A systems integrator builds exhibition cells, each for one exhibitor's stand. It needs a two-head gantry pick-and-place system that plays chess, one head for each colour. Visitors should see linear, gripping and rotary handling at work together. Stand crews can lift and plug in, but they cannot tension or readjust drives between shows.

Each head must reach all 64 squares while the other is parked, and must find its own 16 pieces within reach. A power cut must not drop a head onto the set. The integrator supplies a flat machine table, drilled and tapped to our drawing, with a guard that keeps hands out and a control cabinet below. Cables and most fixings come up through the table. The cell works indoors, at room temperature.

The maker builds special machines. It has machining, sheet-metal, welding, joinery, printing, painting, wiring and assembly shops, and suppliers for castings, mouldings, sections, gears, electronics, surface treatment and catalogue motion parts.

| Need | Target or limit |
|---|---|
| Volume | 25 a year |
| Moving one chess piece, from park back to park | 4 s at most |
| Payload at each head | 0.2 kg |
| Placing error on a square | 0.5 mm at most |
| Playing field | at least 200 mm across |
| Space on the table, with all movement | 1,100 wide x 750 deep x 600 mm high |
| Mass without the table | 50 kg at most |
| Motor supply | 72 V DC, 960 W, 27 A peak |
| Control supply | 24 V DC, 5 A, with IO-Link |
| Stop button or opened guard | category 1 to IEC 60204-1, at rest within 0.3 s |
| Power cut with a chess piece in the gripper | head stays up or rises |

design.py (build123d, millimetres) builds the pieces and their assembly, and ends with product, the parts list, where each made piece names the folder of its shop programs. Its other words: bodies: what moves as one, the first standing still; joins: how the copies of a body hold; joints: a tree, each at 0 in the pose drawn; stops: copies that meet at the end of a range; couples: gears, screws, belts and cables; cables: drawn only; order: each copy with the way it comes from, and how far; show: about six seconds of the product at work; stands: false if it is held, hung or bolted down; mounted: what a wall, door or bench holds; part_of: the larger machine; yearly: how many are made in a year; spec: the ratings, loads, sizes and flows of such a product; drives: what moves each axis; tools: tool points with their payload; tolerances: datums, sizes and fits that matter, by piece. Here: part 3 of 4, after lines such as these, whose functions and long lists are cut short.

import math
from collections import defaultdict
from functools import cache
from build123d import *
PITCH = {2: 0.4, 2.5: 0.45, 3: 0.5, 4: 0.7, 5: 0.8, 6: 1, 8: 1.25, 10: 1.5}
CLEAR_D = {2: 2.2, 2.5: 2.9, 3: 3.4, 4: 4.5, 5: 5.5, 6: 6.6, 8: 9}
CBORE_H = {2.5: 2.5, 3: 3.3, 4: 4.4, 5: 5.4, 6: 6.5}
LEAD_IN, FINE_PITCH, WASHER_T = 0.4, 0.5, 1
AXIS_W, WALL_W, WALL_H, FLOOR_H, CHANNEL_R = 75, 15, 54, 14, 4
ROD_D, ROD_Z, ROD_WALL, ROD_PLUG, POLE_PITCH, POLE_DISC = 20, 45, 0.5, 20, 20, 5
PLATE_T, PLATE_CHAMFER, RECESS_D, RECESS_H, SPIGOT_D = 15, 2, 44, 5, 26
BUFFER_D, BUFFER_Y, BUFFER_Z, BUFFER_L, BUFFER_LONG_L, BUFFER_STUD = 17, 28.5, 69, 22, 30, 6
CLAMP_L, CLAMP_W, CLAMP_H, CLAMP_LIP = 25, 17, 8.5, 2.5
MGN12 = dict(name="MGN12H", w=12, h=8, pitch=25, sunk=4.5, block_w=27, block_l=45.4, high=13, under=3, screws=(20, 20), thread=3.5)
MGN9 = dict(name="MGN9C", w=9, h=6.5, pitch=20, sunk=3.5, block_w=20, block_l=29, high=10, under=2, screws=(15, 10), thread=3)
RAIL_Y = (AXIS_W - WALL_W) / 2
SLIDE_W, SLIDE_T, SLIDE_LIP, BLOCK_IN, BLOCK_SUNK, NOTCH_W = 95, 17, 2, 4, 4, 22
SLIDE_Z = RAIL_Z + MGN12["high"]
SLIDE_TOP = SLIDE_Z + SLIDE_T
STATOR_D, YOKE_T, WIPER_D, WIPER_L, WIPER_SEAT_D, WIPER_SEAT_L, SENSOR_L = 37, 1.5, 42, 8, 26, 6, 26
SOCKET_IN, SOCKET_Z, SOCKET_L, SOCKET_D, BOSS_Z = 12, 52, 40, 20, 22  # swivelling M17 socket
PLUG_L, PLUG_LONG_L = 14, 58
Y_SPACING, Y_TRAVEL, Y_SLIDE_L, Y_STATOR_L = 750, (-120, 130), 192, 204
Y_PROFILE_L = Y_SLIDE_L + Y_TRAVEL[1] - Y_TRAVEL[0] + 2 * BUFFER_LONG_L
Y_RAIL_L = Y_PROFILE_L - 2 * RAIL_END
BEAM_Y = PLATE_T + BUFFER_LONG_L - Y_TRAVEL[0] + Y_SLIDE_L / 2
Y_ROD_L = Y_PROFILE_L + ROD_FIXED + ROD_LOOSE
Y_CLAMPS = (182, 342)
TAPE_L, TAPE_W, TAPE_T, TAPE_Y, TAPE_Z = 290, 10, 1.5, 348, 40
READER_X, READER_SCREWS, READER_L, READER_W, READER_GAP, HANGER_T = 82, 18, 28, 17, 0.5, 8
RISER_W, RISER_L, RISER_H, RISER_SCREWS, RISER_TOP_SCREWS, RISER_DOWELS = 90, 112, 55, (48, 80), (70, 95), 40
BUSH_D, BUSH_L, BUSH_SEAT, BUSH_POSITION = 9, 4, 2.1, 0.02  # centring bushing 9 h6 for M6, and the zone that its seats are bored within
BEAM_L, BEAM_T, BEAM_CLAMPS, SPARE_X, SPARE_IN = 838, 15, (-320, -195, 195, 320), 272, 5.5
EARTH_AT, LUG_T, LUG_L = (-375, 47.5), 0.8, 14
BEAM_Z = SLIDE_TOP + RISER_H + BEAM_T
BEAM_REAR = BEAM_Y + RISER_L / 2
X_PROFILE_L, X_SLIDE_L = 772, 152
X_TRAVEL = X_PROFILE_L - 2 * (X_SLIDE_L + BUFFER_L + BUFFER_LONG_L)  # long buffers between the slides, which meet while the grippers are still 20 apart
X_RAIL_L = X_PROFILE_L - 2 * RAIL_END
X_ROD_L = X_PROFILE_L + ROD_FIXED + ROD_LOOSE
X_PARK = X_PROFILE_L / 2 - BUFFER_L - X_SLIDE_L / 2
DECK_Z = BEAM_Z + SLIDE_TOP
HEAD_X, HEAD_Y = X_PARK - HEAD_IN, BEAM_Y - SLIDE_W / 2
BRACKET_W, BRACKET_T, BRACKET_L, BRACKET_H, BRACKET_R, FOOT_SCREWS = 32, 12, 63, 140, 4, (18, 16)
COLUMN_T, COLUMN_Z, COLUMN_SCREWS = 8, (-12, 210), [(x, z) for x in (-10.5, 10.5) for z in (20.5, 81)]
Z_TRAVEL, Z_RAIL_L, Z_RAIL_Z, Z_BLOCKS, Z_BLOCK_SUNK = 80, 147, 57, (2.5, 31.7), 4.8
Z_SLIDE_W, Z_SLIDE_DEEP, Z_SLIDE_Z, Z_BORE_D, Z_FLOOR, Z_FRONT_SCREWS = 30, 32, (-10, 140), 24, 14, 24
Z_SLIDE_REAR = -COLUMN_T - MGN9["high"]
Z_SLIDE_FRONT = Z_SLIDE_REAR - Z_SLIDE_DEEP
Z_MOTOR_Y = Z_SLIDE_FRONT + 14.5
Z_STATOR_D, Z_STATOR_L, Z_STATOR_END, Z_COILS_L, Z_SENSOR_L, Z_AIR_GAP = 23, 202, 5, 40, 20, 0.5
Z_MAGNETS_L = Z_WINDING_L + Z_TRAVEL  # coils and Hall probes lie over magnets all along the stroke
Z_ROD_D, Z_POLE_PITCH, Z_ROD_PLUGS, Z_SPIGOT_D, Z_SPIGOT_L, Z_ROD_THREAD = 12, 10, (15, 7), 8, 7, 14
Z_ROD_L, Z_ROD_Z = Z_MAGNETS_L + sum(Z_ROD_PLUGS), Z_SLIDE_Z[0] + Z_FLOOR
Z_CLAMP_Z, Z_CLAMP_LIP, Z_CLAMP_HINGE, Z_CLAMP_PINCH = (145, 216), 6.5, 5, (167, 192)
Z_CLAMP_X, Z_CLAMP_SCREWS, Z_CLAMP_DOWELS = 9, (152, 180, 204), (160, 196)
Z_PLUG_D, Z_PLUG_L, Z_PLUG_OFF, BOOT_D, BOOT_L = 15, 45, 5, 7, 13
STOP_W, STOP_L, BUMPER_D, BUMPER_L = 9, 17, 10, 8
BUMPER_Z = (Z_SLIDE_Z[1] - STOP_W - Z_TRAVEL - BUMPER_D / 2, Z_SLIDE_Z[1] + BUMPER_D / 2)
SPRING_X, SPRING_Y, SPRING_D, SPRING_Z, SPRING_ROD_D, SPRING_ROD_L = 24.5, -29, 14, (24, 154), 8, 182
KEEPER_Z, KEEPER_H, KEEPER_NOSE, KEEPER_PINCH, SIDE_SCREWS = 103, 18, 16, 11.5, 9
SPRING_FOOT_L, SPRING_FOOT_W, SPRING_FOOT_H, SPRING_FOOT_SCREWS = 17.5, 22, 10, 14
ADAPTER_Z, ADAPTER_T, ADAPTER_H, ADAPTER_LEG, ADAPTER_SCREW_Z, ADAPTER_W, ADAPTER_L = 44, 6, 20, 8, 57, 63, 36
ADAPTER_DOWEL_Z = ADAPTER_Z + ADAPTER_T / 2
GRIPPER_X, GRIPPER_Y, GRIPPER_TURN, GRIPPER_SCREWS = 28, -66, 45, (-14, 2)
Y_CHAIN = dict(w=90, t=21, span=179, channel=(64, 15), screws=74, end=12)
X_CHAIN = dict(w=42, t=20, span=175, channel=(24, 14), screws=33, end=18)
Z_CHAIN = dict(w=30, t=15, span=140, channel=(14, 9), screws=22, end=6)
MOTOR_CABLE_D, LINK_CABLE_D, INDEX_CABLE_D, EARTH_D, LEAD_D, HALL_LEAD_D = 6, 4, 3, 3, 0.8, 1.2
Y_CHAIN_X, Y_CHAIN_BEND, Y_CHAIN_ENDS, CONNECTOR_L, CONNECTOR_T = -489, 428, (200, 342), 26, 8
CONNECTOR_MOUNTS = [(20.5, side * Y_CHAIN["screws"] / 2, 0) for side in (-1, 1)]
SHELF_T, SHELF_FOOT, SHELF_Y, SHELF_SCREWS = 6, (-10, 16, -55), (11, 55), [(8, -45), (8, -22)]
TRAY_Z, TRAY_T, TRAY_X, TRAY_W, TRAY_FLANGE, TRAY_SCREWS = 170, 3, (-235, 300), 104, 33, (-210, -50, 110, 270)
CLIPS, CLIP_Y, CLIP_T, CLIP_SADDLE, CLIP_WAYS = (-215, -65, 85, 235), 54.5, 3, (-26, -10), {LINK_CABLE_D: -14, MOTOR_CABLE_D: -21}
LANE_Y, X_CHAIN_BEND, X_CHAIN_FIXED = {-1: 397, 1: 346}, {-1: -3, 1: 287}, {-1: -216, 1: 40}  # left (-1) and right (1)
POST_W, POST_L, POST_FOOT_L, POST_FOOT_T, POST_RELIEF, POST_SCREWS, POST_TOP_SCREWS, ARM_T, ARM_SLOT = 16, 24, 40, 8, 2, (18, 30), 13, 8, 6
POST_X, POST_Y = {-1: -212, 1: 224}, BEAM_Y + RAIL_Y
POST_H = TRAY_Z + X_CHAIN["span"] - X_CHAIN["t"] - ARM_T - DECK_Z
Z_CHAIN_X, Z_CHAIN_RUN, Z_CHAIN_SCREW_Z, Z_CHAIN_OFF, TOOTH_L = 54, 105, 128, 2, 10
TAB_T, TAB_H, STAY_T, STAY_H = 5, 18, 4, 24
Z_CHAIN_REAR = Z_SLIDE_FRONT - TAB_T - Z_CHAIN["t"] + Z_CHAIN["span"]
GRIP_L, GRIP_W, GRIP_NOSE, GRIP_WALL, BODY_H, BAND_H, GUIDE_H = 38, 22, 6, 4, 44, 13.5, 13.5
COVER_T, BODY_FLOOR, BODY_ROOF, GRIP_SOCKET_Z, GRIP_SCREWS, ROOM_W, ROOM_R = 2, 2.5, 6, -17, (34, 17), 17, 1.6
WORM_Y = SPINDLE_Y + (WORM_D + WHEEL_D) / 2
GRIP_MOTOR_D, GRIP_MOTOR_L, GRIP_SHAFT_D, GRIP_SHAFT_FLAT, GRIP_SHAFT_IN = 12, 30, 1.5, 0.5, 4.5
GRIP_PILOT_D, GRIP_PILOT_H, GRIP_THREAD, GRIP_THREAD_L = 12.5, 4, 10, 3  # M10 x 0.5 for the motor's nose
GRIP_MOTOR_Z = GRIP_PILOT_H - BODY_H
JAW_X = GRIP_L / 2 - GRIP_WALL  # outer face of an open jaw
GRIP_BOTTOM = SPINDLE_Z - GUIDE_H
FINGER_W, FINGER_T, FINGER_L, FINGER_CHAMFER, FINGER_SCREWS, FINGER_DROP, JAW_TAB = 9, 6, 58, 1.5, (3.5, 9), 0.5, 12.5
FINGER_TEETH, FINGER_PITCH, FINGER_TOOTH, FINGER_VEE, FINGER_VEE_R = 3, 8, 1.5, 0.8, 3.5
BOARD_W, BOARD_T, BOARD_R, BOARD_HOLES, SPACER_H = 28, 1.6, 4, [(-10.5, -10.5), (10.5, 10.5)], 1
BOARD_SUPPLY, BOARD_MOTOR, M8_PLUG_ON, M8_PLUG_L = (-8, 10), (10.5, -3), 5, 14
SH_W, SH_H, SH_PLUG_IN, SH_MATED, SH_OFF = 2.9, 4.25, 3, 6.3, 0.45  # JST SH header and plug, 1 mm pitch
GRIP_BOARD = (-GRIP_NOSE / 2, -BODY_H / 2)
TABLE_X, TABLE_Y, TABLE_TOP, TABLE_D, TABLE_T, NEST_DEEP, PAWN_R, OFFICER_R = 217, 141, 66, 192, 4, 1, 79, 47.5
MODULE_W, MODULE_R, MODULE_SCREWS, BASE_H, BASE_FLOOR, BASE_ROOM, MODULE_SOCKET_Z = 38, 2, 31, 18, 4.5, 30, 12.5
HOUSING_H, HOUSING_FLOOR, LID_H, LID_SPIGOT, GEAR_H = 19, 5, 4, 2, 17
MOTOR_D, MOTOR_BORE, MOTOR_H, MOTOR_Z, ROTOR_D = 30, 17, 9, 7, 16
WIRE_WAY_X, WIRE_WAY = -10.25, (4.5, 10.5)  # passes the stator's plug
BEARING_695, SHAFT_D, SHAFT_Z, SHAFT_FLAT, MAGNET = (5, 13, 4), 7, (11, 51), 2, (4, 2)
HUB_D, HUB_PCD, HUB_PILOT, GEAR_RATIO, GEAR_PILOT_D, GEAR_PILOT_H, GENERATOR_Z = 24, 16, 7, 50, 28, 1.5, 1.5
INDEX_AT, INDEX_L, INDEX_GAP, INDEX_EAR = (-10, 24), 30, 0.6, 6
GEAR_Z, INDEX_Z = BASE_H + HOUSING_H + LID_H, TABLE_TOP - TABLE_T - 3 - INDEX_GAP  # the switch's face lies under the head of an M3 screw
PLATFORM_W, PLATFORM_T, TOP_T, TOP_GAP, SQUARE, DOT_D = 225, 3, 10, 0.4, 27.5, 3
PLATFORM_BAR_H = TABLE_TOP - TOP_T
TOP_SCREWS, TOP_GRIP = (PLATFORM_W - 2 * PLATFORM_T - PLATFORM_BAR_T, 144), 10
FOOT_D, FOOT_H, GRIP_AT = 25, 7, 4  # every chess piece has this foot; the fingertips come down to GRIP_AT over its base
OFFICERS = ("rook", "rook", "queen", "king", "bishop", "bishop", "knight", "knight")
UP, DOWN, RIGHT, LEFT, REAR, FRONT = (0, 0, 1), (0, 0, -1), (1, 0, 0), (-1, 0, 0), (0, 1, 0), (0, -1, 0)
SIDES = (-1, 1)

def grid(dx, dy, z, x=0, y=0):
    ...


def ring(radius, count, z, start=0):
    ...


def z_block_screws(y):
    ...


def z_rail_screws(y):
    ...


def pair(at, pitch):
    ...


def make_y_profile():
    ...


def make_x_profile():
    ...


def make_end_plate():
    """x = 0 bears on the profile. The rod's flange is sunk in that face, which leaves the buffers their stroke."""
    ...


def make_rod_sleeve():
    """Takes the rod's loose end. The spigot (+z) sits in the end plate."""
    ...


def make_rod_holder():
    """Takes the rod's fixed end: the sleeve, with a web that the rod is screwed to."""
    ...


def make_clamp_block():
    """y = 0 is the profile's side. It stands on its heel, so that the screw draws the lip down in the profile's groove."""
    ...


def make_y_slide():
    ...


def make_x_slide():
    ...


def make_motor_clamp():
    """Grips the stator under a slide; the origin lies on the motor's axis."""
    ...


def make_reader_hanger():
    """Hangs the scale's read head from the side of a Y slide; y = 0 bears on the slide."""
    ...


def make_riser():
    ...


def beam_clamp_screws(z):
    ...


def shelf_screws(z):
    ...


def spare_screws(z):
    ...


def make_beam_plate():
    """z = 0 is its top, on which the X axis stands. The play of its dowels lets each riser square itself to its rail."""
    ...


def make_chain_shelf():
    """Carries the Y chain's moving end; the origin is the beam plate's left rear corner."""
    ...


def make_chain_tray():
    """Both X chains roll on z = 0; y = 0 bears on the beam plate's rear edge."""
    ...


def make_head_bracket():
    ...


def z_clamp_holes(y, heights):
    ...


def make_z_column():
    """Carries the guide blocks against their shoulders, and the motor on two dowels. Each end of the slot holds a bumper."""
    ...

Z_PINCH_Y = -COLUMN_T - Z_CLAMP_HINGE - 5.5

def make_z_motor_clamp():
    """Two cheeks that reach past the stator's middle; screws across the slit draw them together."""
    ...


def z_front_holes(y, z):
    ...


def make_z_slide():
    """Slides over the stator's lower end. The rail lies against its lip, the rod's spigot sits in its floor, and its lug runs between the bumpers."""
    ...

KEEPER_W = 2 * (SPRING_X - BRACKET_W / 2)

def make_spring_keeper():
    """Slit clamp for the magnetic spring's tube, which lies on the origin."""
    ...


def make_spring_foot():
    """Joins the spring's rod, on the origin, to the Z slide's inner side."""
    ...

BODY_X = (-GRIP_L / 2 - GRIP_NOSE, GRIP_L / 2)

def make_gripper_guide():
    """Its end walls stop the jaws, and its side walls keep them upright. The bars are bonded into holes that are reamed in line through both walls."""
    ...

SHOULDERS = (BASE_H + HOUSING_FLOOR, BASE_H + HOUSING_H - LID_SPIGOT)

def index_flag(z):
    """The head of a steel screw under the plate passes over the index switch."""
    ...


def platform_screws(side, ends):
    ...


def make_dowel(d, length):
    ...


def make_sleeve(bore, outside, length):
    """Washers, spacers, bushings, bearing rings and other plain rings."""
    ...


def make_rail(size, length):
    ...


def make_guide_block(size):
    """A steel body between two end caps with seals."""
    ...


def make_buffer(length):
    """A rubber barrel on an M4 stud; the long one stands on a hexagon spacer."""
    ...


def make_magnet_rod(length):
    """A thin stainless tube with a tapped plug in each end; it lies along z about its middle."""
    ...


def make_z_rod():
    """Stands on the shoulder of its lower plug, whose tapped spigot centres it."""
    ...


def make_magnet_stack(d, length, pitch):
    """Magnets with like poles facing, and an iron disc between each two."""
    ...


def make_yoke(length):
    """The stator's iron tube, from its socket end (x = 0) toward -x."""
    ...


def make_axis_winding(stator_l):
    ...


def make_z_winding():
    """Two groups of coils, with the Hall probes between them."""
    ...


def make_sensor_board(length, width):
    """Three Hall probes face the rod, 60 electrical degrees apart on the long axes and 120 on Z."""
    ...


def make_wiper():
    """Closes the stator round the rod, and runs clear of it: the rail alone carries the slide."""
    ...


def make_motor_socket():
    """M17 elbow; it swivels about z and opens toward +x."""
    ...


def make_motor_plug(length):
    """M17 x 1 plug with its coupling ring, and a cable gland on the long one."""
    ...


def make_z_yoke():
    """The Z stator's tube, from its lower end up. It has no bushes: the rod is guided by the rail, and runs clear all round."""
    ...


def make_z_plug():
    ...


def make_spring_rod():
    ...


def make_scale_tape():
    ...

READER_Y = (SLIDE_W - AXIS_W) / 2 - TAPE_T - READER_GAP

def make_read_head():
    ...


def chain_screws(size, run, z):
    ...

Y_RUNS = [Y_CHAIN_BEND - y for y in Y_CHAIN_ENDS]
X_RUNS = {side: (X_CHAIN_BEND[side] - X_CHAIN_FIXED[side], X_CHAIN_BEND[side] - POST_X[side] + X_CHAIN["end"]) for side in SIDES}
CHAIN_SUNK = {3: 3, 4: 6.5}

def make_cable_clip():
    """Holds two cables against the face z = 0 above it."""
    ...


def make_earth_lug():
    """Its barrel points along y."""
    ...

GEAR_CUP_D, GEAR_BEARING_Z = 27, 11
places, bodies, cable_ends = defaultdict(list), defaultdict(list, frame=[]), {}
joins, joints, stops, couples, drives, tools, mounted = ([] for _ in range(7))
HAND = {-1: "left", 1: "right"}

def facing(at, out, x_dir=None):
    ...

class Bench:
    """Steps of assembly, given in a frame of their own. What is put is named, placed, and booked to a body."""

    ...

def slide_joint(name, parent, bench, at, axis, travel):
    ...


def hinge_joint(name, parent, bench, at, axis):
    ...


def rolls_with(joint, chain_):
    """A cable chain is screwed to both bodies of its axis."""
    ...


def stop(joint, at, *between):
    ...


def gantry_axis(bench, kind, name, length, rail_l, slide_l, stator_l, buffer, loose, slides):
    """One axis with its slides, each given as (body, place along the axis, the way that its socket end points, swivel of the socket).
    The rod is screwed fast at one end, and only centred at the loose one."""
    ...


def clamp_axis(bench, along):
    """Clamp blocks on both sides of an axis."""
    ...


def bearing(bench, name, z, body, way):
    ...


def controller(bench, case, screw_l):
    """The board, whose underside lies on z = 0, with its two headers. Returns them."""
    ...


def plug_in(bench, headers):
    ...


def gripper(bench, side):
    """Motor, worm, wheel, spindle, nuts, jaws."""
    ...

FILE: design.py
def head(bench, side):
    """Z axis, weight compensator, gripper and Z chain of one side."""
    x_body, z_body, inward, hand = bench.body, f"Z {HAND[side]}", -side, HAND[side]
    inner, outer, flip = (inward, 0, 0), (side, 0, 0), Rot(0, 90 + 90 * side, 0)
    column = bench.put("Z column")
    bumpers = bench.several("Z bumper", [(0, 0, z) for z in BUMPER_Z], FRONT, 10)
    joins.extend([bumper, column, "glue"] for bumper in bumpers)
    bench.dowels(3, 10, z_clamp_holes(-COLUMN_T, Z_CLAMP_DOWELS), FRONT, 6, column)
    clamp = bench.put("Z motor clamp", way=FRONT, travel=10)
    bench.screw(4, 10, z_clamp_holes(0, Z_CLAMP_SCREWS), REAR, CBORE_H[4])
    runner = bench.aside(body=z_body)
    slider = runner.put("Z slide")
    runner.dowels(3, 10, z_front_holes(Z_SLIDE_FRONT, ADAPTER_DOWEL_Z), FRONT, 5, slider)
    upright = lambda z: facing((0, Z_SLIDE_REAR, z), REAR, UP)
    runner.put("Z rail", upright(Z_RAIL_Z), REAR, 20)
    runner.screw(3, 8, z_rail_screws(Z_SLIDE_REAR + MGN9["h"]), REAR, MGN9["sunk"])
    for z in Z_BLOCKS[::-1]:
        runner.within(body=x_body).put("Z guide block", upright(z), DOWN, z + 35)
    magnets = runner.within(Pos(0, Z_MOTOR_Y, Z_ROD_Z))
    rod, _ = magnets.step([magnets.copy("Z magnet rod"), magnets.copy("Z magnet stack", Pos(0, 0, Z_ROD_PLUGS[0] + Z_MAGNETS_L / 2))], UP, Z_ROD_L)
    magnets.several("Washer M5", [(0, 0, CBORE_H[6] - Z_FLOOR)], DOWN, 10)
    magnets.screw(5, 12, [(0, 0, CBORE_H[6] - Z_FLOOR - WASHER_T)], DOWN)
    bench.fit(f"Z slide {hand}", runner, FRONT, 25)
    bench.screw(3, 6, z_block_screws(0), REAR, Z_BLOCK_SUNK)
    motor = bench.within(Pos(0, Z_MOTOR_Y, Z_CLAMP_Z[1] - Z_STATOR_L) * Rot(0, 0, 90 + 90 * side))
    yoke, *_ = motor.step([motor.copy("Z motor yoke"), motor.copy("Z motor winding", Pos(0, 0, Z_STATOR_END)),
                           motor.copy("Z motor sensor board", facing((8, 0, Z_STATOR_END + Z_COILS_L), RIGHT, UP))], UP, Z_STATOR_L + 5)
    bench.screw(4, 25, [(-BRACKET_W / 2, Z_PINCH_Y, z) for z in Z_CLAMP_PINCH], LEFT, CBORE_H[4])
    joins.append([clamp, yoke, "clamp"])
    motor.step([motor.copy("Z motor plug", Pos(Z_PLUG_OFF, 0, Z_STATOR_L)), motor.copy("Z plug boot", Pos(Z_PLUG_OFF, 0, Z_STATOR_L + Z_PLUG_L))], UP, 12)
    bench.put("Head bracket", way=REAR, travel=10)
    bench.screw(4, 18, [(x, BRACKET_T, z) for x, z in COLUMN_SCREWS], REAR)

    spring = bench.within(Pos(inward * SPRING_X, SPRING_Y, 0))
    keeper = spring.put("Spring keeper", Pos(0, 0, KEEPER_Z) * flip, inner, 10)
    spring.screw(3, 25, [(inward * KEEPER_W / 2, BRACKET_T / 2 - SPRING_Y, z) for z in pair(KEEPER_Z, SIDE_SCREWS)], inner)
    foot, foot_top = spring.within(body=z_body), Z_SLIDE_Z[0] + SPRING_FOOT_H
    foot.put("Spring foot", Pos(0, 0, foot_top) * Rot(0, 0, 90 + 90 * side), inner, 10)
    foot_face = inward * (Z_SLIDE_W / 2 + SPRING_FOOT_L - SPRING_X)
    foot.screw(3, 20, [(foot_face, y, foot_top - SPRING_FOOT_H / 2) for y in pair(0, SPRING_FOOT_SCREWS)], inner, CBORE_H[3])
    tube, _ = spring.step([spring.copy("Spring tube", Pos(0, 0, SPRING_Z[0])), foot.copy("Spring rod", Pos(0, 0, foot_top))], UP, SPRING_Z[1])
    spring.screw(3, 16, [(inward * KEEPER_W / 2, -KEEPER_PINCH, KEEPER_Z)], inner)
    foot.screw(4, 16, [(0, 0, Z_SLIDE_Z[0])], DOWN)
    joins.append([keeper, tube, "clamp"])

    moving, tool = bench.within(body=z_body), bench.aside(Pos(inward * GRIPPER_X, GRIPPER_Y, ADAPTER_Z) * Rot(0, 0, 90 + side * GRIPPER_TURN), z_body)
    gripper(tool, side)
    Bench(bench.frame, z_body, tool.steps).put(f"{hand.capitalize()} adapter", travel=5)
    tool.flat_screw(3, 12, [(x, 0, ADAPTER_T) for x in GRIPPER_SCREWS], UP)
    moving.fit(f"gripper {hand}", tool, FRONT, 20)
    moving.screw(3, 10, z_front_holes(Z_SLIDE_FRONT - ADAPTER_LEG, ADAPTER_SCREW_Z), FRONT, CBORE_H[3])
    Bench(tool.frame, z_body, moving.steps).several("M8 plug", [(BODY_X[0] - M8_PLUG_ON, 0, GRIP_SOCKET_Z)], LEFT, 8)

    lane, level = side * Z_CHAIN_X, Z_CHAIN_SCREW_Z + inward * Z_CHAIN_OFF
    bench.put("Chain stay", Pos(0, 0, Z_CHAIN_SCREW_Z) * flip, outer, 10)
    bench.screw(3, 10, [(side * (BRACKET_W / 2 + STAY_T), BRACKET_T / 2, z) for z in pair(Z_CHAIN_SCREW_Z, SIDE_SCREWS)], outer)
    moving.put("Chain tab", Pos(0, Z_SLIDE_FRONT, Z_CHAIN_SCREW_Z) * flip * Rot(90, 0, 0), FRONT, 10)
    moving.flat_screw(3, 10, z_front_holes(Z_SLIDE_FRONT - TAB_T, Z_CHAIN_SCREW_Z), FRONT)
    loop = moving.put("Z chain", facing((lane, Z_CHAIN_REAR, level - Z_CHAIN["end"] + Z_CHAIN_RUN), FRONT, UP), UP, 40)
    moving.screw(3, 16, [(x, Z_SLIDE_FRONT - TAB_T - Z_CHAIN["t"], level) for x in pair(lane, Z_CHAIN["screws"])], FRONT, CHAIN_SUNK[3])
    bench.screw(3, 16, [(x, Z_CHAIN_REAR, level) for x in pair(lane, Z_CHAIN["screws"])], REAR, CHAIN_SUNK[3])
    cable_ends["Z chain", side], cable_ends["gripper", side] = places["Z chain"][-1], tool

    slide_joint(z_body, x_body, bench, (0, Z_SLIDE_REAR, Z_BLOCKS[1]), UP, (-Z_TRAVEL, 0))
    rolls_with(z_body, loop)
    for limit, bumper in zip((-Z_TRAVEL, 0), bumpers):
        stop(z_body, limit, slider, bumper)
    drives.append({"joint": z_body, "by": [yoke, rod], "rated": 15, "peak": 67, "speed": 2000})


def turntable(bench, side):
    """Rotary module, plate and one set of chess pieces."""
    table, rotor, colour = f"turntable {HAND[side]}", f"turntable rotor {HAND[side]}", {-1: "Blue", 1: "Red"}[side]
    mounted.append(base := bench.put("Module base"))
    board = bench.within(Pos(0, 0, BASE_FLOOR + SPACER_H))
    headers = controller(board, base, 6)
    bench.several("M8 socket", [(0, MODULE_W / 2, MODULE_SOCKET_Z)], REAR, 6)
    bench.several("M8 plug", [(0, MODULE_W / 2 + M8_PLUG_ON, MODULE_SOCKET_Z)], REAR, 8)
    wound = bench.aside(Pos(0, 0, BASE_H))
    housing = wound.put("Module housing")
    stator = wound.put("Turntable motor stator", Pos(0, 0, MOTOR_Z))
    plug_in(board, headers)  # the stator's plug hangs through the housing's floor, and goes in while the base is still open
    bench.fit(f"turntable motor {HAND[side]}", wound, UP, 20)
    spun = bench.aside(body=rotor)
    shaft = spun.put("Rotor shaft")
    magnets = spun.put("Turntable motor rotor", Pos(0, 0, BASE_H + MOTOR_Z))
    lower, upper = bearing(spun, "Bearing", SHOULDERS[0] - BEARING_695[2], "frame", DOWN), bearing(spun, "Bearing", SHOULDERS[1], "frame", UP)
    joins.append([spun.put("Encoder magnet", Pos(0, 0, SHAFT_Z[0] - MAGNET[1]), DOWN, 5), shaft, "glue"])
    bench.fit(rotor, spun, UP, 35)
    lid = bench.aside()
    lid.put("Bearing lid", Pos(0, 0, BASE_H + HOUSING_H))
    lid.put("Index switch", Pos(*INDEX_AT, INDEX_Z), UP, INDEX_L)
    lid.put("Index nut", Pos(*INDEX_AT, GEAR_Z), UP, INDEX_L)
    bench.fit(f"turntable lid {HAND[side]}", lid, UP, 30)
    generator = bench.within(body=rotor).put("Wave generator", Pos(0, 0, GEAR_Z + GENERATOR_Z), UP, 12)
    _, output = bench.step([bench.copy("Gear case", Pos(0, 0, GEAR_Z)), bench.copy("Gear output", Pos(0, 0, GEAR_Z), table)], UP, 15)
    bench.screw(3, 45, grid(MODULE_SCREWS, MODULE_SCREWS, GEAR_Z + GEAR_H), UP, 3.5)
    top = bench.within(Rot(0, 0, 90 * side), table)
    disc = top.aside(Pos(0, 0, TABLE_TOP - TABLE_T))
    plate = disc.put("Turntable plate")
    disc.screw(3, 4, index_flag(0), DOWN)
    top.fit(f"turntable plate {HAND[side]}", disc, UP, 20)
    top.flat_screw(3, 10, ring(HUB_PCD / 2, 4, TABLE_TOP), UP)
    men = [top.copy(f"{colour} pawn", Pos(p)) for p in ring(PAWN_R, 8, TABLE_TOP - NEST_DEEP)]
    men += [top.copy(f"{colour} {man}", Pos(p)) for man, p in zip(OFFICERS, ring(OFFICER_R, 8, TABLE_TOP - NEST_DEEP))]
    top.step(men, UP, 10)
    joins.extend([[stator, housing, "glue"], [magnets, shaft, "glue"], [generator, shaft, "glue"], [lower[0], shaft, "press"], [upper[0], shaft, "press"],
                  [lower[1], housing, "glue"], *([man, plate, "rests"] for man in men)])
    hinge_joint(table, "frame", bench, (0, 0, GEAR_Z + GEAR_BEARING_Z), UP)
    hinge_joint(rotor, "frame", bench, (0, 0, SHOULDERS[0]), UP)
    couples.append({"follows": rotor, "drive": table, "ratio": -GEAR_RATIO, "between": [generator, output], "unit": True})
    drives.append({"joint": table, "by": [stator, magnets], "rated": 0.6, "peak": 1.2, "speed": 360})


def machine():
    """The whole cell, from the table up. The right Y axis's clamps are tightened last, once the beam has been run through its travel to align it."""
    cell, motors = Bench(), {}
    beam = cell.within(body="Y")
    middle = PLATE_T + Y_PROFILE_L / 2
    for side in SIDES:
        hand, axis = HAND[side], cell.aside(Pos(side * Y_SPACING / 2, middle, 0) * Rot(0, 0, -90 * side))
        made = gantry_axis(axis, "Y", f"Y {hand}", Y_PROFILE_L, Y_RAIL_L, Y_SLIDE_L, Y_STATOR_L, "Long buffer", side,
                           [("Y", side * (middle - BEAM_Y), -side, 90 * side)])
        (plate, yoke, elbow), = made["slides"]
        joins.append([axis.put("Scale tape", Pos(side * (middle - TAPE_Y), -AXIS_W / 2, TAPE_Z), FRONT, 15), made["profile"], "glue"])
        edge = axis.within(Pos(side * (middle - BEAM_Y - READER_X), -SLIDE_W / 2, 0), "Y")
        edge.put("Reader hanger", way=FRONT, travel=10)
        edge.screw(3, 10, [(x, -HANGER_T, SLIDE_Z + SLIDE_T / 2) for x in pair(0, READER_SCREWS)], FRONT, CBORE_H[3])
        edge.put("Read head", way=FRONT, travel=20)
        edge.screw(3, 16, [(x, -HANGER_T / 2, TAPE_Z - TAPE_W / 2) for x in pair(0, READER_SCREWS)], DOWN)
        Bench(elbow.frame, "Y", axis.steps).several("Motor plug", [(SOCKET_L, 0, SOCKET_Z)], RIGHT, 10)
        cell.fit(f"Y axis {hand}", axis, UP, 100)
        fixed = Bench(axis.frame, "frame", cell.steps)
        clamps = clamp_axis(fixed, [side * (middle - y) for y in Y_CLAMPS])
        mounted.extend([made["profile"], *clamps])
        for limit, end in zip(Y_TRAVEL, (side, -side)):
            stop("Y", limit, plate, made["buffers"][end][0])
        cable_ends["Y", side], motors[side] = elbow, [made["rod"], yoke]
        riser = beam.within(Pos(side * Y_SPACING / 2, BEAM_Y, SLIDE_TOP))
        riser.several("Centring bushing", grid(*RISER_SCREWS, -BUSH_L / 2 - 0.1)[::3], UP, 5)
        block_ = riser.put("Riser", travel=5)
        riser.screw(6, 50, grid(*RISER_SCREWS, RISER_H), UP, 15.5)
        riser.dowels(6, 20, [(0, y, RISER_H) for y in pair(0, RISER_DOWELS)], UP, 10, block_)
    slide_joint("Y", "frame", cell, (-Y_SPACING / 2 + RAIL_Y, BEAM_Y, SLIDE_Z), REAR, Y_TRAVEL)
    drives.append({"joint": "Y", "by": motors[-1], "rated": 2 * 51, "peak": 2 * 255, "speed": 3200})  # both Y motors drive it; the left one is named for the pair

    deck = beam.within(Pos(0, BEAM_Y, BEAM_Z))
    deck.put("Beam plate", travel=15)
    deck.screw(5, 20, [p for x in pair(0, Y_SPACING) for p in grid(*RISER_TOP_SCREWS, 0, x)], UP, CBORE_H[5])
    deck.put("Earth lug", Pos(*EARTH_AT, 0), travel=6)
    deck.several("Washer M5", spare_screws(0) + [(*EARTH_AT, LUG_T)], UP, 6)
    deck.screw(5, 10, spare_screws(WASHER_T) + [(*EARTH_AT, LUG_T + WASHER_T)], UP)
    deck.put("Chain shelf", Pos(-BEAM_L / 2, RISER_L / 2, 0), travel=10)
    deck.flat_screw(5, 16, shelf_screws(SHELF_T), UP)
    axis = deck.aside()
    made = gantry_axis(axis, "X", "X", X_PROFILE_L, X_RAIL_L, X_SLIDE_L, X_SLIDE_L, "Buffer", 1,
                       [(f"X {HAND[side]}", side * X_PARK, side, -90) for side in SIDES])
    deck.fit("X axis", axis, UP, 40)
    clamp_axis(deck, BEAM_CLAMPS)
    deck.flat_screw(5, 20, beam_clamp_screws(CLAMP_H), UP)
    tray = beam.aside(Pos(0, BEAM_REAR, TRAY_Z))
    tray.put("Chain tray")
    tray.step([tray.copy("Cable clip", Pos(x, CLIP_Y, -TRAY_T)) for x in CLIPS], DOWN, 10)
    tray.screw(3, 6, [(x, CLIP_Y, -TRAY_T - CLIP_T) for x in CLIPS], DOWN)
    beam.fit("tray", tray, REAR, 10)
    beam.screw(4, 10, [(x, BEAM_REAR + TRAY_T, BEAM_Z - BEAM_T / 2) for x in TRAY_SCREWS], REAR)

    bumpers = {}
    for side, (plate, yoke, elbow) in zip(SIDES, made["slides"]):
        body, hand = f"X {HAND[side]}", HAND[side]
        slide_ = cell.within(body=body)
        bumpers[side] = slide_.several("Long buffer", [(side * (X_PARK - X_SLIDE_L / 2), y, BEAM_Z + SLIDE_Z + SLIDE_T / 2) for y in pair(BEAM_Y, 2 * BUFFER_Y)], (-side, 0, 0), 8)
        Bench(elbow.frame, body, cell.steps).several("Motor plug" if side < 0 else "Long motor plug", [(SOCKET_L, 0, SOCKET_Z)], RIGHT, 10)
        mount = slide_.within(Pos(side * HEAD_X, HEAD_Y, DECK_Z))
        mount.dowels(3, 16, [(x, SLIDE_W / 2, 0) for x in pair(0, FOOT_SCREWS[0])], UP, 9, plate)
        unit = mount.aside()
        head(unit, side)
        cable_ends["X", side] = elbow
        mount.fit(f"head {hand}", unit, UP, 30)
        mount.screw(4, 20, grid(*FOOT_SCREWS, BRACKET_T, y=SLIDE_W / 2), UP)
        post = slide_.within(Pos(POST_X[side], POST_Y, DECK_Z))
        post.put("Chain post", Rot(0, 0, 90 - 90 * side), travel=10)
        post.screw(4, 16, [(side * x, 0, POST_FOOT_T) for x in POST_SCREWS], UP)
        post.put("Long arm" if side < 0 else "Short arm", Pos(0, 0, POST_H), travel=10)
        post.screw(4, 16, [(0, y, POST_H + ARM_T) for y in pair(0, POST_TOP_SCREWS)], UP)
        slide_joint(body, "Y", cell, (side * X_PARK, BEAM_Y - RAIL_Y, BEAM_Z + SLIDE_Z), RIGHT, sorted((0, -side * X_TRAVEL)))
        stop(body, 0, plate, made["buffers"][side][0])
        drives.append({"joint": body, "by": [made["rod"], yoke], "rated": 51, "peak": 255, "speed": 3200})
    for side in SIDES:
        body, lane = f"X {HAND[side]}", beam.within(Pos(X_CHAIN_BEND[side], LANE_Y[side], TRAY_Z))
        stop(body, -side * X_TRAVEL, bumpers[side][0], bumpers[-side][0])
        rolls_with(body, lane.within(body=body).put(f"{HAND[side].capitalize()} X chain", way=(1, 0, 0.02), travel=60))
        cable_ends["X chain", side] = lane.frame
        for bench, run, z, length in zip((lane, lane.within(body=body)), X_RUNS[side], (X_CHAIN["t"], X_CHAIN["span"]), (20, 25)):
            bench.screw(3, length, chain_screws(X_CHAIN, run, z), UP, CHAIN_SUNK[3])

    lane = cell.within(Pos(Y_CHAIN_X, Y_CHAIN_BEND, 0) * Rot(0, 0, 90))
    cable_ends["Y chain"] = lane.frame
    mounted.append(lane.put("Base connector", Pos(-Y_RUNS[0], 0, 0)))
    rolls_with("Y", lane.within(body="Y").put("Y chain", way=RIGHT, travel=60))
    lane.screw(4, 14, chain_screws(Y_CHAIN, Y_RUNS[0], Y_CHAIN["t"]), UP, CHAIN_SUNK[4])
    lane.within(body="Y").screw(4, 20, chain_screws(Y_CHAIN, Y_RUNS[1], Y_CHAIN["span"]), UP, CHAIN_SUNK[4])

    platform = cell.aside(Pos(0, TABLE_Y, 0))
    platform.put("Platform top", Pos(0, 0, PLATFORM_BAR_H))
    mounted.extend(platform.step([platform.copy("Platform bar", Pos(side * TOP_SCREWS[0] / 2, 0, 0) * Rot(0, 0, 90 * side)) for side in SIDES], DOWN, 10))
    platform.screw(4, 16, grid(*TOP_SCREWS, 0), DOWN, PLATFORM_BAR_H - TOP_GRIP)
    for end in SIDES:
        platform.put("Platform housing", Rot(0, 0, 90 + 90 * end), (0, end, 0), PLATFORM_W / 2)
    for side in SIDES:
        platform.flat_screw(3, 10, platform_screws(side, SIDES), (side, 0, 0))
    cell.fit("platform", platform, FRONT, 260)
    for side in SIDES:
        unit = cell.aside(Pos(side * TABLE_X, TABLE_Y, 0))
        turntable(unit, side)
        cell.fit(f"turntable {HAND[side]}", unit, FRONT, 250)
    return cell.steps


order = machine()

# ---- Electrics. The cabinet under the table is left out.
# Supply rails, behind the cabinet's main switch and 16 A breaker: 72 V from a 960 W supply (13 A, 27 A peak) for six servo drives, each with a 10 A fuse;
#   24 V 5 A for the IO-Link master, grippers and turntables, whose boards have a 1.5 A fuse each; 5 V from each drive for its Hall probes and its read head.
# Earth: each stator by the earth core of its cable; the beam by a 2.5 mm2 wire, base connector - Y chain - a stud of its own on a bare spot; what stands still by the table.
# Heat: each stator gives it off through its clamp to its slide or column, and its drive cuts out on the thermistor.
# Homing, after every start: the linear axes run slowly to their stops, and the jaws open to theirs; a turntable turns until its flag trips the index switch,
#   and takes the next zero of its rotor's angle sensor as its own.
# Stop button and the lock on the table's guard, which keeps hands out: two channels to a safety relay in the cabinet, for a stop of category 1. Its instant contacts have the drives
#   brake at peak force, into the supply's braking resistor (0.12 s from the 2.2 m/s that Y can reach); 0.3 s later its contactors cut the 72 V rail and the 24 V actuator rail.
#   Whenever that rail is off, also on a loss of mains, the contactors' break contacts short the X and Y windings, which then brake by themselves.
#   The Z axes rise on their magnetic springs, and the worms keep the jaws shut. The drives keep each axis off its buffers, and the heads apart.
# Y left, Y right: a drive each, coupled as a gantry (windings of 17 N/A: 3 A, 15 A peak); 6 mm cable (phases and earth 0.75 mm2, Hall signals, thermistor), base connector - Y chain - M17 socket.
# Y scales: the encoder input of each Y drive; 4 mm cable, base connector - Y chain - read head.
# X left, X right: a drive each (windings of 17 N/A: 3 A, 15 A peak); 6 mm cable, base connector - Y chain - X chain - M17 socket.
# Z left, Z right: a drive each (4 A peak); 6 mm cable, base connector - Y chain - X chain - plug on the stator.
# Grippers: the bridge on their controller board (0.5 A peak); 4 mm IO-Link cable, base connector - Y, X and Z chains - M8 socket; leads to board, motor and Hall sensors.
# Turntables: the bridge and the angle sensor on their controller board (0.9 A peak); 4 mm IO-Link cable up through the table - M8 socket; leads to board and stator.
# Index switches: a digital input of the IO-Link master each; 3 mm cable up through the table.
LOOM_X, LOOM_Y, LOOM_PITCH, BEND_R = -430, 324, 6.5, 19  # cable ways
GRIP_LEAD_X, GRIP_LEAD_R, EDGE_CLEAR = 3.5, 3, 4
BOARD_PHASES, BOARD_HALL = BOARD_MOTOR[1] - 2.5, BOARD_MOTOR[1] + 1.5  # along the motor's plug
CORES = {-1: ("brown plastic", "red plastic"), 0: ("blue plastic", "yellow plastic"), 1: ("black plastic", "green plastic")}  # L+, L- and C/Q; phases U, V and W
cables = []


def cable(d, *points, finish="#8a8a8a rubber"):
    cables.append({"d": d, "finish": finish, "through": [[body, list(at), list(way)] for body, at, way in points]})


def into(bench, at, way):
    return bench.body, bench.point(at), bench.way(way)


def through_chain(frame, size, runs, offset, fixed, moving):
    """From the fixed end of a chain round its bend to the moving end."""
    low, high, radius = size["t"] / 2, size["span"] - size["t"] / 2, (size["span"] - size["t"]) / 2
    lower, upper, lean = Bench(frame, fixed), Bench(frame, moving), math.sqrt(0.5)
    return [into(lower, (-runs[0], offset, low), RIGHT), into(upper, (0, offset, low), RIGHT),
            into(upper, (radius * lean, offset, low + radius * (1 - lean)), (1, 0, 1)), into(upper, (radius * lean, offset, high - radius * (1 - lean)), (-1, 0, 1)),
            into(upper, (0, offset, high), LEFT), into(upper, (-runs[1], offset, high), LEFT)]


def to_beam(offset, column, row):
    """Through the Y chain, and round into the loom behind the beam."""
    runs, level = (Y_RUNS[0] - CONNECTOR_L, Y_RUNS[1]), Y_CHAIN["span"] - Y_CHAIN["t"] / 2
    return [*through_chain(cable_ends["Y chain"], Y_CHAIN, runs, offset, "frame", "Y"), ("Y", (LOOM_X, LOOM_Y - column * LOOM_PITCH, level + row * LOOM_PITCH), RIGHT)]


def to_head(side, offset, *slot):
    lane = ("Y", (TRAY_X[0] - 10, LANE_Y[side] + offset, TRAY_Z + X_CHAIN["t"] / 2), RIGHT)
    loom = to_beam(*slot)
    return [*loom, ("Y", (LOOM_X + 70, *loom[-1][1][1:]), RIGHT), lane, *through_chain(cable_ends["X chain", side], X_CHAIN, X_RUNS[side], offset, "Y", f"X {HAND[side]}")]

def wire_y_axis(side, motor_slot, scale_slot):
    plug, inner = into(cable_ends["Y", side], (SOCKET_L + PLUG_L, 0, SOCKET_Z), LEFT), side * (Y_SPACING - SLIDE_W) / 2
    reader = ("Y", (inner - side * (READER_W / 2 - READER_Y), BEAM_Y + READER_X + READER_L / 2, TAPE_Z), FRONT)
    under = lambda d: [("Y", (x, BEAM_REAR + CLIP_Y + CLIP_WAYS[d], TRAY_Z - TRAY_T - d / 2 - drop), RIGHT)
                       for x, drop in ((TRAY_X[0] - 8, EDGE_CLEAR), (CLIPS[0] - 5, 0), (CLIPS[-1] + 10, 0))]
    cable(MOTOR_CABLE_D, *to_beam(*motor_slot), *(under(MOTOR_CABLE_D) if side > 0 else [("Y", (-325, 326, 160), RIGHT), ("Y", (-292, 336, 128), DOWN)]), plug)
    cable(LINK_CABLE_D, *to_beam(*scale_slot), *(under(LINK_CABLE_D) if side > 0 else [("Y", (-370, 336, 160), (1, 0.5, -0.3))]), ("Y", (side * 312, 380, 75), DOWN), reader)


def wire_earth(offset):
    x, y, z = EARTH_AT[0], BEAM_Y + EARTH_AT[1] + LUG_L, BEAM_Z + 2.4
    *to_end, _ = to_beam(offset, 0, 0)
    cable(EARTH_D, *to_end, ("Y", (LOOM_X - 15, LOOM_Y + 7, z + 11), RIGHT), ("Y", (x - 18, y + 16, BEAM_Z + SHELF_T + EDGE_CLEAR), RIGHT), ("Y", (x, y, z), FRONT), finish="#9ab520 plastic")


def wire_head(side, x_slot, z_slot, link_slot):
    x, z, tool = f"X {HAND[side]}", f"Z {HAND[side]}", cable_ends["gripper", side]
    plug = into(cable_ends["X", side], (SOCKET_L + (PLUG_L if side < 0 else PLUG_LONG_L), 0, SOCKET_Z), LEFT)
    px, py, pz = plug[1]
    turns = {-1: ([(x, (-320, 375, 290), (-1, -0.6, -1))], [(x, (-255, 370, 342), (0, -1, 0.3))], [(x, (-295, 330, 320), FRONT)]),
             1: ([(x, (186, 322, 318), (0, -0.6, -1)), (x, (240, 310, 262), (1, 0, -0.4)), (x, (px - 2 * BEND_R, 250, 240), FRONT),
                  (x, (px - 2 * BEND_R, py, pz), FRONT), (x, (px - BEND_R, py - BEND_R, pz), RIGHT)],
                 [(x, (186, 325, 345), (0, -1, 0.6))], [(x, (181, 326, 322), (0, -1, -0.8)), (x, (240, 307, 303), RIGHT)])}[side]
    cable(MOTOR_CABLE_D, *to_head(side, -7, *x_slot), *turns[0], plug)
    bx, by, bz = side * (HEAD_X - Z_PLUG_OFF), HEAD_Y + Z_MOTOR_Y, DECK_Z + Z_CLAMP_Z[1] + Z_PLUG_L + BOOT_L
    cable(MOTOR_CABLE_D, *to_head(side, 0, *z_slot), *turns[1], (x, (bx, by + 55, bz - 90), (0, -0.4, 1)), (x, (bx, by + 2 * BEND_R, bz), UP),
          (x, (bx, by + BEND_R, bz + BEND_R), FRONT), (x, (bx, by, bz), DOWN), (x, (bx, by, bz - BOOT_L), DOWN))
    arch = through_chain(cable_ends["Z chain", side], Z_CHAIN, (Z_CHAIN_RUN + TOOTH_L,) * 2, 0, x, z)
    tip = BODY_X[0] - M8_PLUG_ON - M8_PLUG_L
    cable(LINK_CABLE_D, *to_head(side, 6.5, *link_slot), *turns[2], *arch, into(tool, (tip - 16, -side * 6, GRIP_SOCKET_Z + 18), DOWN), into(tool, (tip, 0, GRIP_SOCKET_Z), RIGHT))
    face, rear = BODY_FLOOR - GRIP_W / 2 + SPACER_H + BOARD_T + SH_MATED, GRIP_MOTOR_Z + GRIP_MOTOR_L
    pad = lambda u, v: into(tool, (GRIP_BOARD[0] + u, face, GRIP_BOARD[1] - v), FRONT)
    # The motor's leads leave its rear face, so that they pass the body's bore ahead of it
    gland = lambda y, fan: [into(tool, (GRIP_LEAD_X, WORM_Y + y, rear), UP), into(tool, (GRIP_LEAD_X + GRIP_LEAD_R, WORM_Y + y + fan, rear + GRIP_LEAD_R), (1, fan, 0))]
    for k, (supply, phase) in CORES.items():
        cable(LEAD_D, into(tool, (BODY_X[0] + 4, k, GRIP_SOCKET_Z), RIGHT), into(tool, (GRIP_BOARD[0] + BOARD_SUPPLY[0] + k, face + 4, GRIP_BOARD[1] - 5), DOWN),
              pad(BOARD_SUPPLY[0] + k, BOARD_SUPPLY[1] + SH_OFF), finish=supply)
        cable(LEAD_D, *gland(k, 0.4), into(tool, (11, WORM_Y + 2.5, GRIP_BOARD[1] - BOARD_PHASES - k + 1), DOWN), pad(BOARD_MOTOR[0] + SH_OFF, BOARD_PHASES + k), finish=phase)
    cable(HALL_LEAD_D, *gland(3, 0.3), into(tool, (11, WORM_Y + 4.5, GRIP_BOARD[1] - BOARD_HALL + 2), DOWN), pad(BOARD_MOTOR[0] + SH_OFF, BOARD_HALL), finish="white plastic")


def wire_turntable(side):
    unit, rear, face = Bench(Pos(side * TABLE_X, TABLE_Y, 0)), MODULE_W / 2, BASE_FLOOR + SPACER_H + BOARD_T + SH_MATED
    tip, level = rear + M8_PLUG_ON + M8_PLUG_L, (face + BASE_H) / 2
    cable(LINK_CABLE_D, into(unit, (0, tip + MODULE_SOCKET_Z, 0), UP), into(unit, (0, tip, MODULE_SOCKET_Z), FRONT))
    cable(INDEX_CABLE_D, into(unit, (*INDEX_AT, 0), UP), into(unit, (*INDEX_AT, INDEX_Z - INDEX_L), UP))
    for k, (supply, phase) in CORES.items():
        cable(LEAD_D, into(unit, (k, rear - 4, MODULE_SOCKET_Z), FRONT), into(unit, (BOARD_SUPPLY[0] / 2 + k, BOARD_SUPPLY[1], level), LEFT),
              into(unit, (BOARD_SUPPLY[0] + k, BOARD_SUPPLY[1] + SH_OFF, face), DOWN), finish=supply)
        cable(LEAD_D, *(into(unit, (WIRE_WAY_X, k - 2, z), DOWN) for z in (BASE_H + MOTOR_Z, BASE_H)), into(unit, (0, BOARD_PHASES + k, level - 2), RIGHT),
              into(unit, (BOARD_MOTOR[0] - 2.5, BOARD_PHASES + k, level + 0.5), RIGHT), into(unit, (BOARD_MOTOR[0] + SH_OFF, BOARD_PHASES + k, face), DOWN), finish=phase)


# A slot: its place across the Y chain, and its column and row in the loom
wire_earth(-30)
wire_y_axis(-1, (-25, 0, -1), (-7, 0, 0))
wire_y_axis(1, (-18.5, 1, -1), (-2.5, 1, 0))
wire_head(-1, (3, 0, 1), (9.5, 1, 1), (15, 2, 1))
wire_head(1, (-12.3, 2, 0), (20.3, 3, 0), (25.8, 3, 1))
for side in SIDES:
    wire_turntable(side)

# ---- What each piece is
ALU, EXTRUDED, SHEET = "aluminium 6061-T6", "aluminium 6063-T6", "aluminium 5052-H32"
GREY, PALE = "#9e9e9e steel", "#b9b9bd nickel"
CLEAR, BRIGHT, DULL, RED, DARK = (f"{colour} anodised" for colour in ("#9e9e9e", "#b9b9bd", "#8c8c8c", "#a80828", "#303030"))
CHAIN_BLACK, CHAIN_GREY = "#303030 plastic", "#a0a0a0 plastic"


def made(names, material, finish):
    return {name: {"folder": name.lower().replace(" ", "_"), "material": material, "finish": finish} for name in names}


def bought(what, material, finish, grams=None, threads=None):
    return {"bought": what, "material": material, "finish": finish, **({"grams": grams} if grams else {}), **({"threads": threads} if threads else {})}


def thread(d, points, way, length, male=False, pitch=None):
    return [{"male": male, "d": d, "pitch": pitch or PITCH[d], "from": list(p), "to": list(Vector(p) + Vector(way) * length)} for p in points]


def linear_motor(kind, what, rod_l, grams):
    ends = [t for side in SIDES for t in thread(8, [(0, 0, side * rod_l / 2)], (0, 0, -side), ROD_PLUG - 4)] if kind != "Z" else thread(5, [(0, 0, -Z_SPIGOT_L)], UP, Z_ROD_THREAD)
    stator, rod = f"tubular linear motor stator {what}", f"tubular linear motor magnet rod {rod_l:g} long"
    parts = {"motor yoke": bought(stator, "steel", GREY, grams[0], thread(12, [(Z_PLUG_OFF, 0, Z_STATOR_L)], UP, 8, True, 1) if kind == "Z" else None),
             "motor winding": bought(stator, "copper", "copper", grams[1]), "motor sensor board": bought(stator, "FR4", "green plastic", 2),
             "magnet rod": bought(rod, "stainless steel 304", GREY, None, ends), "magnet stack": bought(rod, "NdFeB", "steel", grams[2])}
    if kind != "Z":
        parts["motor wiper"] = bought(stator, "acetal (POM)", CHAIN_GREY)
        parts["motor socket"] = bought(stator, "zinc", PALE, 70, thread(17, [(SOCKET_L, 0, SOCKET_Z)], RIGHT, 8, True, 1))
    return {f"{kind} {name}": piece for name, piece in parts.items()}


def linear_guide(kind, guide, length, grams):
    what = f"linear guide {guide['name']}, rail {length:g} long"
    return {f"{kind} rail": bought(what, "steel", GREY), f"{kind} guide block": bought(what, "steel", GREY, grams, thread(3, grid(*guide["screws"][::-1], guide["high"]), DOWN, guide["thread"]))}


ORIGIN = [(0, 0, 0)]
GRIP_MOTOR, WORM_SET, LEAD_SCREW = "brushless motor 12 x 30, 24 V 3 mN m, 6 mN m peak, with Hall sensors", "worm reducer set m 0.3, 30:1", "twin lead screw 3 x 1, right and left hand, with nuts"
TABLE_MOTOR, GEAR_UNIT = "frameless brushless motor 30 x 9, 24 V 20 mN m", "strain wave reducer size 8, 50:1, with crossed-roller bearing"
SPRING, Z_PLUG = "magnetic constant-force spring 11 N, stroke 80", "motor plug 15 mm, 10 poles 6 A"
CHAIN = "enclosed cable chain with end brackets and strain relief,"
pieces = {
    **made(["Y profile", "X profile"], EXTRUDED, CLEAR),
    **made(["End plate", "Riser", "Z slide", "Gripper band", "Module base", "Module housing", "Bearing lid"], ALU, RED),
    **made(["Platform housing"], SHEET, RED),
    **made(["Rod holder", "Rod sleeve", "Platform bar", "Clamp block", "Y slide", "X slide", "Motor clamp", "Beam plate", "Chain post", "Head bracket", "Z column", "Z motor clamp",
            "Spring keeper", "Spring foot", "Turntable plate", "Chain shelf", "Long arm", "Short arm", "Chain tab"], ALU, CLEAR),
    **made(["Platform top"], ALU, DULL),
    **made(["Left adapter", "Right adapter"], ALU, BRIGHT),
    **made(["Reader hanger", "Gripper body", "Gripper guide"], ALU, DARK),
    **made(["Chain tray", "Chain stay"], SHEET, CLEAR),
    **made(["Gripper cover"], SHEET, DARK),
    **made(["First jaw", "Second jaw"], "brass C360", "blackened brass"),
    **made(["Finger"], "aluminium 7075-T6", "#808080 anodised"),
    **made(["Rotor shaft"], "stainless steel 303", "stainless steel"),
    **made(["Controller board"], "FR4", "green plastic"),
    **{f"{colour} {man}": {"folder": man, "material": "resin", "finish": finish}
       for colour, finish in (("Blue", "#0a0aa0 plastic"), ("Red", "#8c0420 plastic")) for man in ("pawn", *OFFICERS)},
    **linear_motor("Y", "37 x 204, 72 V, 51 N, 255 N peak", Y_ROD_L, (290, 430, 970)),
    **linear_motor("X", "37 x 152, 72 V, 51 N, 255 N peak", X_ROD_L, (220, 330, 1530)),
    **linear_motor("Z", "23 x 202, high clearance, 72 V, 15 N, 67 N peak", Z_ROD_L, (170, 110, 120)),
    **linear_guide("Y", MGN12, Y_RAIL_L, 54), **linear_guide("X", MGN12, X_RAIL_L, 54), **linear_guide("Z", MGN9, Z_RAIL_L, 16),
    "Motor plug": bought("motor plug M17, 4 poles 16 A and 6 for signals, short", "zinc", PALE, 25, thread(17, ORIGIN, UP, 8, pitch=1)),
    "Long motor plug": bought("motor plug M17, 4 poles 16 A and 6 for signals", "zinc", PALE, 60, thread(17, ORIGIN, UP, 8, pitch=1)),
    "Z motor plug": bought(Z_PLUG, "zinc", PALE, 25, thread(12, ORIGIN, UP, 8, pitch=1)),
    "Z plug boot": bought(Z_PLUG, "TPE", CHAIN_BLACK),
    "Buffer": bought("rubber buffer 17 x 22, M4", "rubber NR", "black rubber", 8, thread(4, ORIGIN, DOWN, BUFFER_STUD, True)),
    "Long buffer": bought("rubber buffer 17 x 22 on a spacer, M4", "rubber NR", "black rubber", 13, thread(4, ORIGIN, DOWN, BUFFER_STUD, True)),
    "Z bumper": bought("polyurethane bumper 10 x 8, 90 Shore A", "TPU", "black rubber"),
    "Spring tube": bought(SPRING, "stainless steel 304", GREY, 85),
    "Spring rod": bought(SPRING, "stainless steel 304", GREY, 68, thread(4, ORIGIN, UP, 10)),
    "Centring bushing": bought("centring bushing 9 x 4", "steel", "steel"),
    "Scale tape": bought("magnetic scale 10 mm, self-adhesive", "steel", "black rubber", 18),
    "Read head": bought("magnetic read head 5 V, 1 micron", "zinc", PALE, 20),
    "Y chain": bought(f"{CHAIN} 90 x 21, R 79", "PA6-GF30", CHAIN_BLACK, 520),
    "Left X chain": bought(f"{CHAIN} 42 x 20, R 78, 690 long", "PA6-GF30", CHAIN_BLACK, 300),
    "Right X chain": bought(f"{CHAIN} 42 x 20, R 78, 580 long", "PA6-GF30", CHAIN_BLACK, 255),
    "Z chain": bought(f"{CHAIN} 30 x 15, R 63", "PA6-GF30", CHAIN_GREY, 95),
    "Base connector": bought("modular panel connector, 80 poles, 72 V 16 A and 24 V", "PBT-GF30", CHAIN_BLACK, 60, thread(4, chain_screws(Y_CHAIN, 0, 0) + CONNECTOR_MOUNTS, UP, CONNECTOR_T)),
    "Cable clip": bought("twin cable clip for 4 and 6 mm, M3", "PA6", CHAIN_BLACK),
    "Earth lug": bought("ring terminal M5 for 2.5 mm2, serrated", "copper", PALE),
    "M8 socket": bought("panel socket M8, 4 poles, 24 V 3 A", "brass", PALE, 5, thread(8, ORIGIN, DOWN, 4, True, 1) + thread(8, [(0, 0, 4)], UP, 6, True, 1)),
    "M8 plug": bought("cable plug M8, 4 poles, 24 V 3 A", "brass", PALE, 4, thread(8, ORIGIN, UP, 5, pitch=1)),
    "Gripper motor": bought(GRIP_MOTOR, "steel", "steel", 13, thread(GRIP_THREAD, ORIGIN, DOWN, GRIP_THREAD_L, True, FINE_PITCH)),
    "Gripper motor rotor": bought(GRIP_MOTOR, "steel", "steel", 4),
    "Worm": bought(WORM_SET, "steel", "steel"), "Worm wheel": bought(WORM_SET, "phosphor bronze", "bronze"),
    "Spindle": bought(LEAD_SCREW, "steel", "steel"), "Spindle nut": bought(LEAD_SCREW, "phosphor bronze", "bronze"),
    "Spindle bush": bought("sintered flanged bush 2 x 4 x 4", "sintered bronze", "bronze"),
    "Guide bar": bought("hardened and ground shaft 4 h6 x 38", "steel", "steel"),
    **{f"Worm bearing {name} ring": bought("ball bearing 693, 3 x 8 x 3", "steel", "steel") for name in ("inner", "outer")},
    "Supply header": bought("header JST SH BM03B, 50 V 1 A", "PA6", "#efe6cf plastic"), "Supply lead plug": bought("plug JST SHR-03V, 50 V 1 A", "PBT-GF30", "white plastic"),
    "Motor header": bought("header JST SH BM08B, 50 V 1 A", "PA6", "#efe6cf plastic"), "Motor lead plug": bought("plug JST SHR-08V, 50 V 1 A", "PBT-GF30", "white plastic"),
    "Index switch": bought("inductive proximity switch M5 x 0.5, 24 V, range 1 mm", "stainless steel 304", PALE, 3, thread(5, ORIGIN, DOWN, INDEX_L, True, FINE_PITCH)),
    "Index nut": {"bought": "ISO4035 M5x0.5"},
    "Thermal pad": bought("thermal pad 26 x 16 x 1.2, 3 W/mK, soft, self-adhesive", "silicone", "grey rubber"),
    "Board spacer": bought("nylon spacer 2.2 x 4 x 1", "PA6", "white plastic"),
    "Turntable motor stator": bought(TABLE_MOTOR, "steel", "copper", 28), "Turntable motor rotor": bought(TABLE_MOTOR, "steel", "steel", 11),
    "Gear case": bought(GEAR_UNIT, "steel", GREY, 75), "Wave generator": bought(GEAR_UNIT, "steel", "steel", 12),
    "Gear output": bought(GEAR_UNIT, "steel", "steel", 35, thread(3, ring(HUB_PCD / 2, 4, TABLE_TOP - TABLE_T - GEAR_Z), DOWN, 7)),
    "Bearing inner ring": {"bought": "BEARING 695"}, "Bearing outer ring": {"bought": "BEARING 695"},
    "Encoder magnet": bought("disc magnet 4 x 2, magnetised across its diameter", "NdFeB", PALE), "Washer M5": {"bought": "ISO7089 M5"},
    **{name: {"bought": f"{standard} {name.split()[-1]}", "finish": "blackened steel" if "M2x" in name else "zinc steel"} for name in places
       for kind, standard in (("Screw", "ISO4762"), ("Flat screw", "ISO10642"), ("Dowel", "ISO2338")) if name.startswith(kind)},
}


def chess_move(side, column, row):
    """One head's way from the nearest pawn of its turntable to a square."""
    x, z, jaw = (f"{axis} {HAND[side]}" for axis in ("X", "Z", "jaw"))
    over = lambda px, py: {x: px - side * (HEAD_X - GRIPPER_X), "Y": py - HEAD_Y - GRIPPER_Y}
    down = TABLE_TOP + GRIP_AT - (DECK_Z + ADAPTER_Z + GRIP_BOTTOM - FINGER_L - FINGER_DROP)
    grip = round(JAW_X - FINGER_TOOTH + FINGER_VEE - FOOT_D / 2 * math.hypot(1, 2 * FINGER_VEE / FINGER_W), 2)  # both flanks of each vee touch the foot
    moves = [({**over(side * (TABLE_X - PAWN_R), TABLE_Y), f"turntable {HAND[side]}": 90}, 0.6), ({z: down - NEST_DEEP}, 0.3), ({jaw: grip}, 0.35), ({z: 0}, 0.3),
             (over((column - 4.5) * SQUARE, TABLE_Y + (row - 4.5) * SQUARE), 0.6), ({z: down}, 0.3), ({jaw: 0}, 0.35), ({z: 0}, 0.3), ({x: 0, "Y": 0}, 0.5)]
    return [{"move": move, "seconds": seconds} for move, seconds in moves]


if __name__ == "__main__":
    assembly = Compound(children=[
        *[at * make_y_profile() for at in places["Y profile"]],  # Y profile
        *[at * make_rail(12, Y_RAIL_L) for at in places["Y rail"]],  # Y rail
        *[at * make_y_slide() for at in places["Y slide"]],  # Y slide
        *[at * make_guide_block(12) for at in places["Y guide block"]],  # Y guide block
        *[at * make_motor_clamp() for at in places["Motor clamp"]],  # Motor clamp
        *[at * make_yoke(Y_STATOR_L) for at in places["Y motor yoke"]],  # Y motor yoke
        *[at * make_axis_winding(Y_STATOR_L) for at in places["Y motor winding"]],  # Y motor winding
        *[at * make_sensor_board(SENSOR_L, 16) for at in places["Y motor sensor board"]],  # Y motor sensor board
        *[at * make_motor_socket() for at in places["Y motor socket"]],  # Y motor socket
        *[at * make_wiper() for at in places["Y motor wiper"]],  # Y motor wiper
        *[at * make_magnet_rod(Y_ROD_L) for at in places["Y magnet rod"]],  # Y magnet rod
        *[at * make_magnet_stack(ROD_D, Y_ROD_L - 2 * ROD_PLUG, POLE_PITCH) for at in places["Y magnet stack"]],  # Y magnet stack
        *[at * make_rod_holder() for at in places["Rod holder"]],  # Rod holder
        *[at * make_rod_sleeve() for at in places["Rod sleeve"]],  # Rod sleeve
        *[at * make_end_plate() for at in places["End plate"]],  # End plate
        *[at * make_buffer(BUFFER_LONG_L) for at in places["Long buffer"]],  # Long buffer
        *[at * make_scale_tape() for at in places["Scale tape"]],  # Scale tape
        *[at * make_reader_hanger() for at in places["Reader hanger"]],  # Reader hanger
        *[at * make_read_head() for at in places["Read head"]],  # Read head
        *[at * make_motor_plug(PLUG_L) for at in places["Motor plug"]],  # Motor plug
        *[at * make_clamp_block() for at in places["Clamp block"]],  # Clamp block
        *[at * make_sleeve(CLEAR_D[6], BUSH_D, BUSH_L) for at in places["Centring bushing"]],  # Centring bushing
        *[at * make_riser() for at in places["Riser"]],  # Riser
        *[at * make_beam_plate() for at in places["Beam plate"]],  # Beam plate
        *[at * make_earth_lug() for at in places["Earth lug"]],  # Earth lug
        *[at * make_chain_shelf() for at in places["Chain shelf"]],  # Chain shelf
        *[at * make_x_profile() for at in places["X profile"]],  # X profile
        *[at * make_rail(12, X_RAIL_L) for at in places["X rail"]],  # X rail
        *[at * make_x_slide() for at in places["X slide"]],  # X slide
        *[at * make_guide_block(12) for at in places["X guide block"]],  # X guide block
        *[at * make_yoke(X_SLIDE_L) for at in places["X motor yoke"]],  # X motor yoke
        *[at * make_axis_winding(X_SLIDE_L) for at in places["X motor winding"]],  # X motor winding
        *[at * make_sensor_board(SENSOR_L, 16) for at in places["X motor sensor board"]],  # X motor sensor board
        *[at * make_motor_socket() for at in places["X motor socket"]],  # X motor socket
        *[at * make_wiper() for at in places["X motor wiper"]],  # X motor wiper
        *[at * make_magnet_rod(X_ROD_L) for at in places["X magnet rod"]],  # X magnet rod
        *[at * make_magnet_stack(ROD_D, X_ROD_L - 2 * ROD_PLUG, POLE_PITCH) for at in places["X magnet stack"]],  # X magnet stack
        *[at * make_buffer(BUFFER_L) for at in places["Buffer"]],  # Buffer
        *[at * make_chain_tray() for at in places["Chain tray"]],  # Chain tray
        *[at * make_cable_clip() for at in places["Cable clip"]],  # Cable clip
        *[at * make_z_column() for at in places["Z column"]],  # Z column
        *[at * make_z_slide() for at in places["Z slide"]],  # Z slide
        *[at * make_rail(9, Z_RAIL_L) for at in places["Z rail"]],  # Z rail
        *[at * make_guide_block(9) for at in places["Z guide block"]],  # Z guide block
        *[at * make_z_rod() for at in places["Z magnet rod"]],  # Z magnet rod
        *[at * make_magnet_stack(Z_ROD_D, Z_MAGNETS_L, Z_POLE_PITCH) for at in places["Z magnet stack"]],  # Z magnet stack
        *[at * make_dowel(BUMPER_D, BUMPER_L) for at in places["Z bumper"]],  # Z bumper
        *[at * make_z_motor_clamp() for at in places["Z motor clamp"]],  # Z motor clamp
        *[at * make_z_yoke() for at in places["Z motor yoke"]],  # Z motor yoke
        *[at * make_z_winding() for at in places["Z motor winding"]],  # Z motor winding
        *[at * make_sensor_board(Z_SENSOR_L, 9) for at in places["Z motor sensor board"]],  # Z motor sensor board
        *[at * make_z_plug() for at in places["Z motor plug"]],  # Z motor plug
        *[at * make_sleeve(MOTOR_CABLE_D, BOOT_D, BOOT_L) for at in places["Z plug boot"]],  # Z plug boot
        *[at * make_head_bracket() for at in places["Head bracket"]],  # Head bracket
        *[at * make_spring_keeper() for at in places["Spring keeper"]],  # Spring keeper
        *[at * make_spring_foot() for at in places["Spring foot"]],  # Spring foot
        *[at * make_sleeve(SPRING_ROD_D + 0.1, SPRING_D, SPRING_Z[1] - SPRING_Z[0]) for at in places["Spring tube"]],  # Spring tube
        *[at * make_spring_rod() for at in places["Spring rod"]],  # Spring rod
        *[at * make_gripper_guide() for at in places["Gripper guide"]],  # Gripper guide
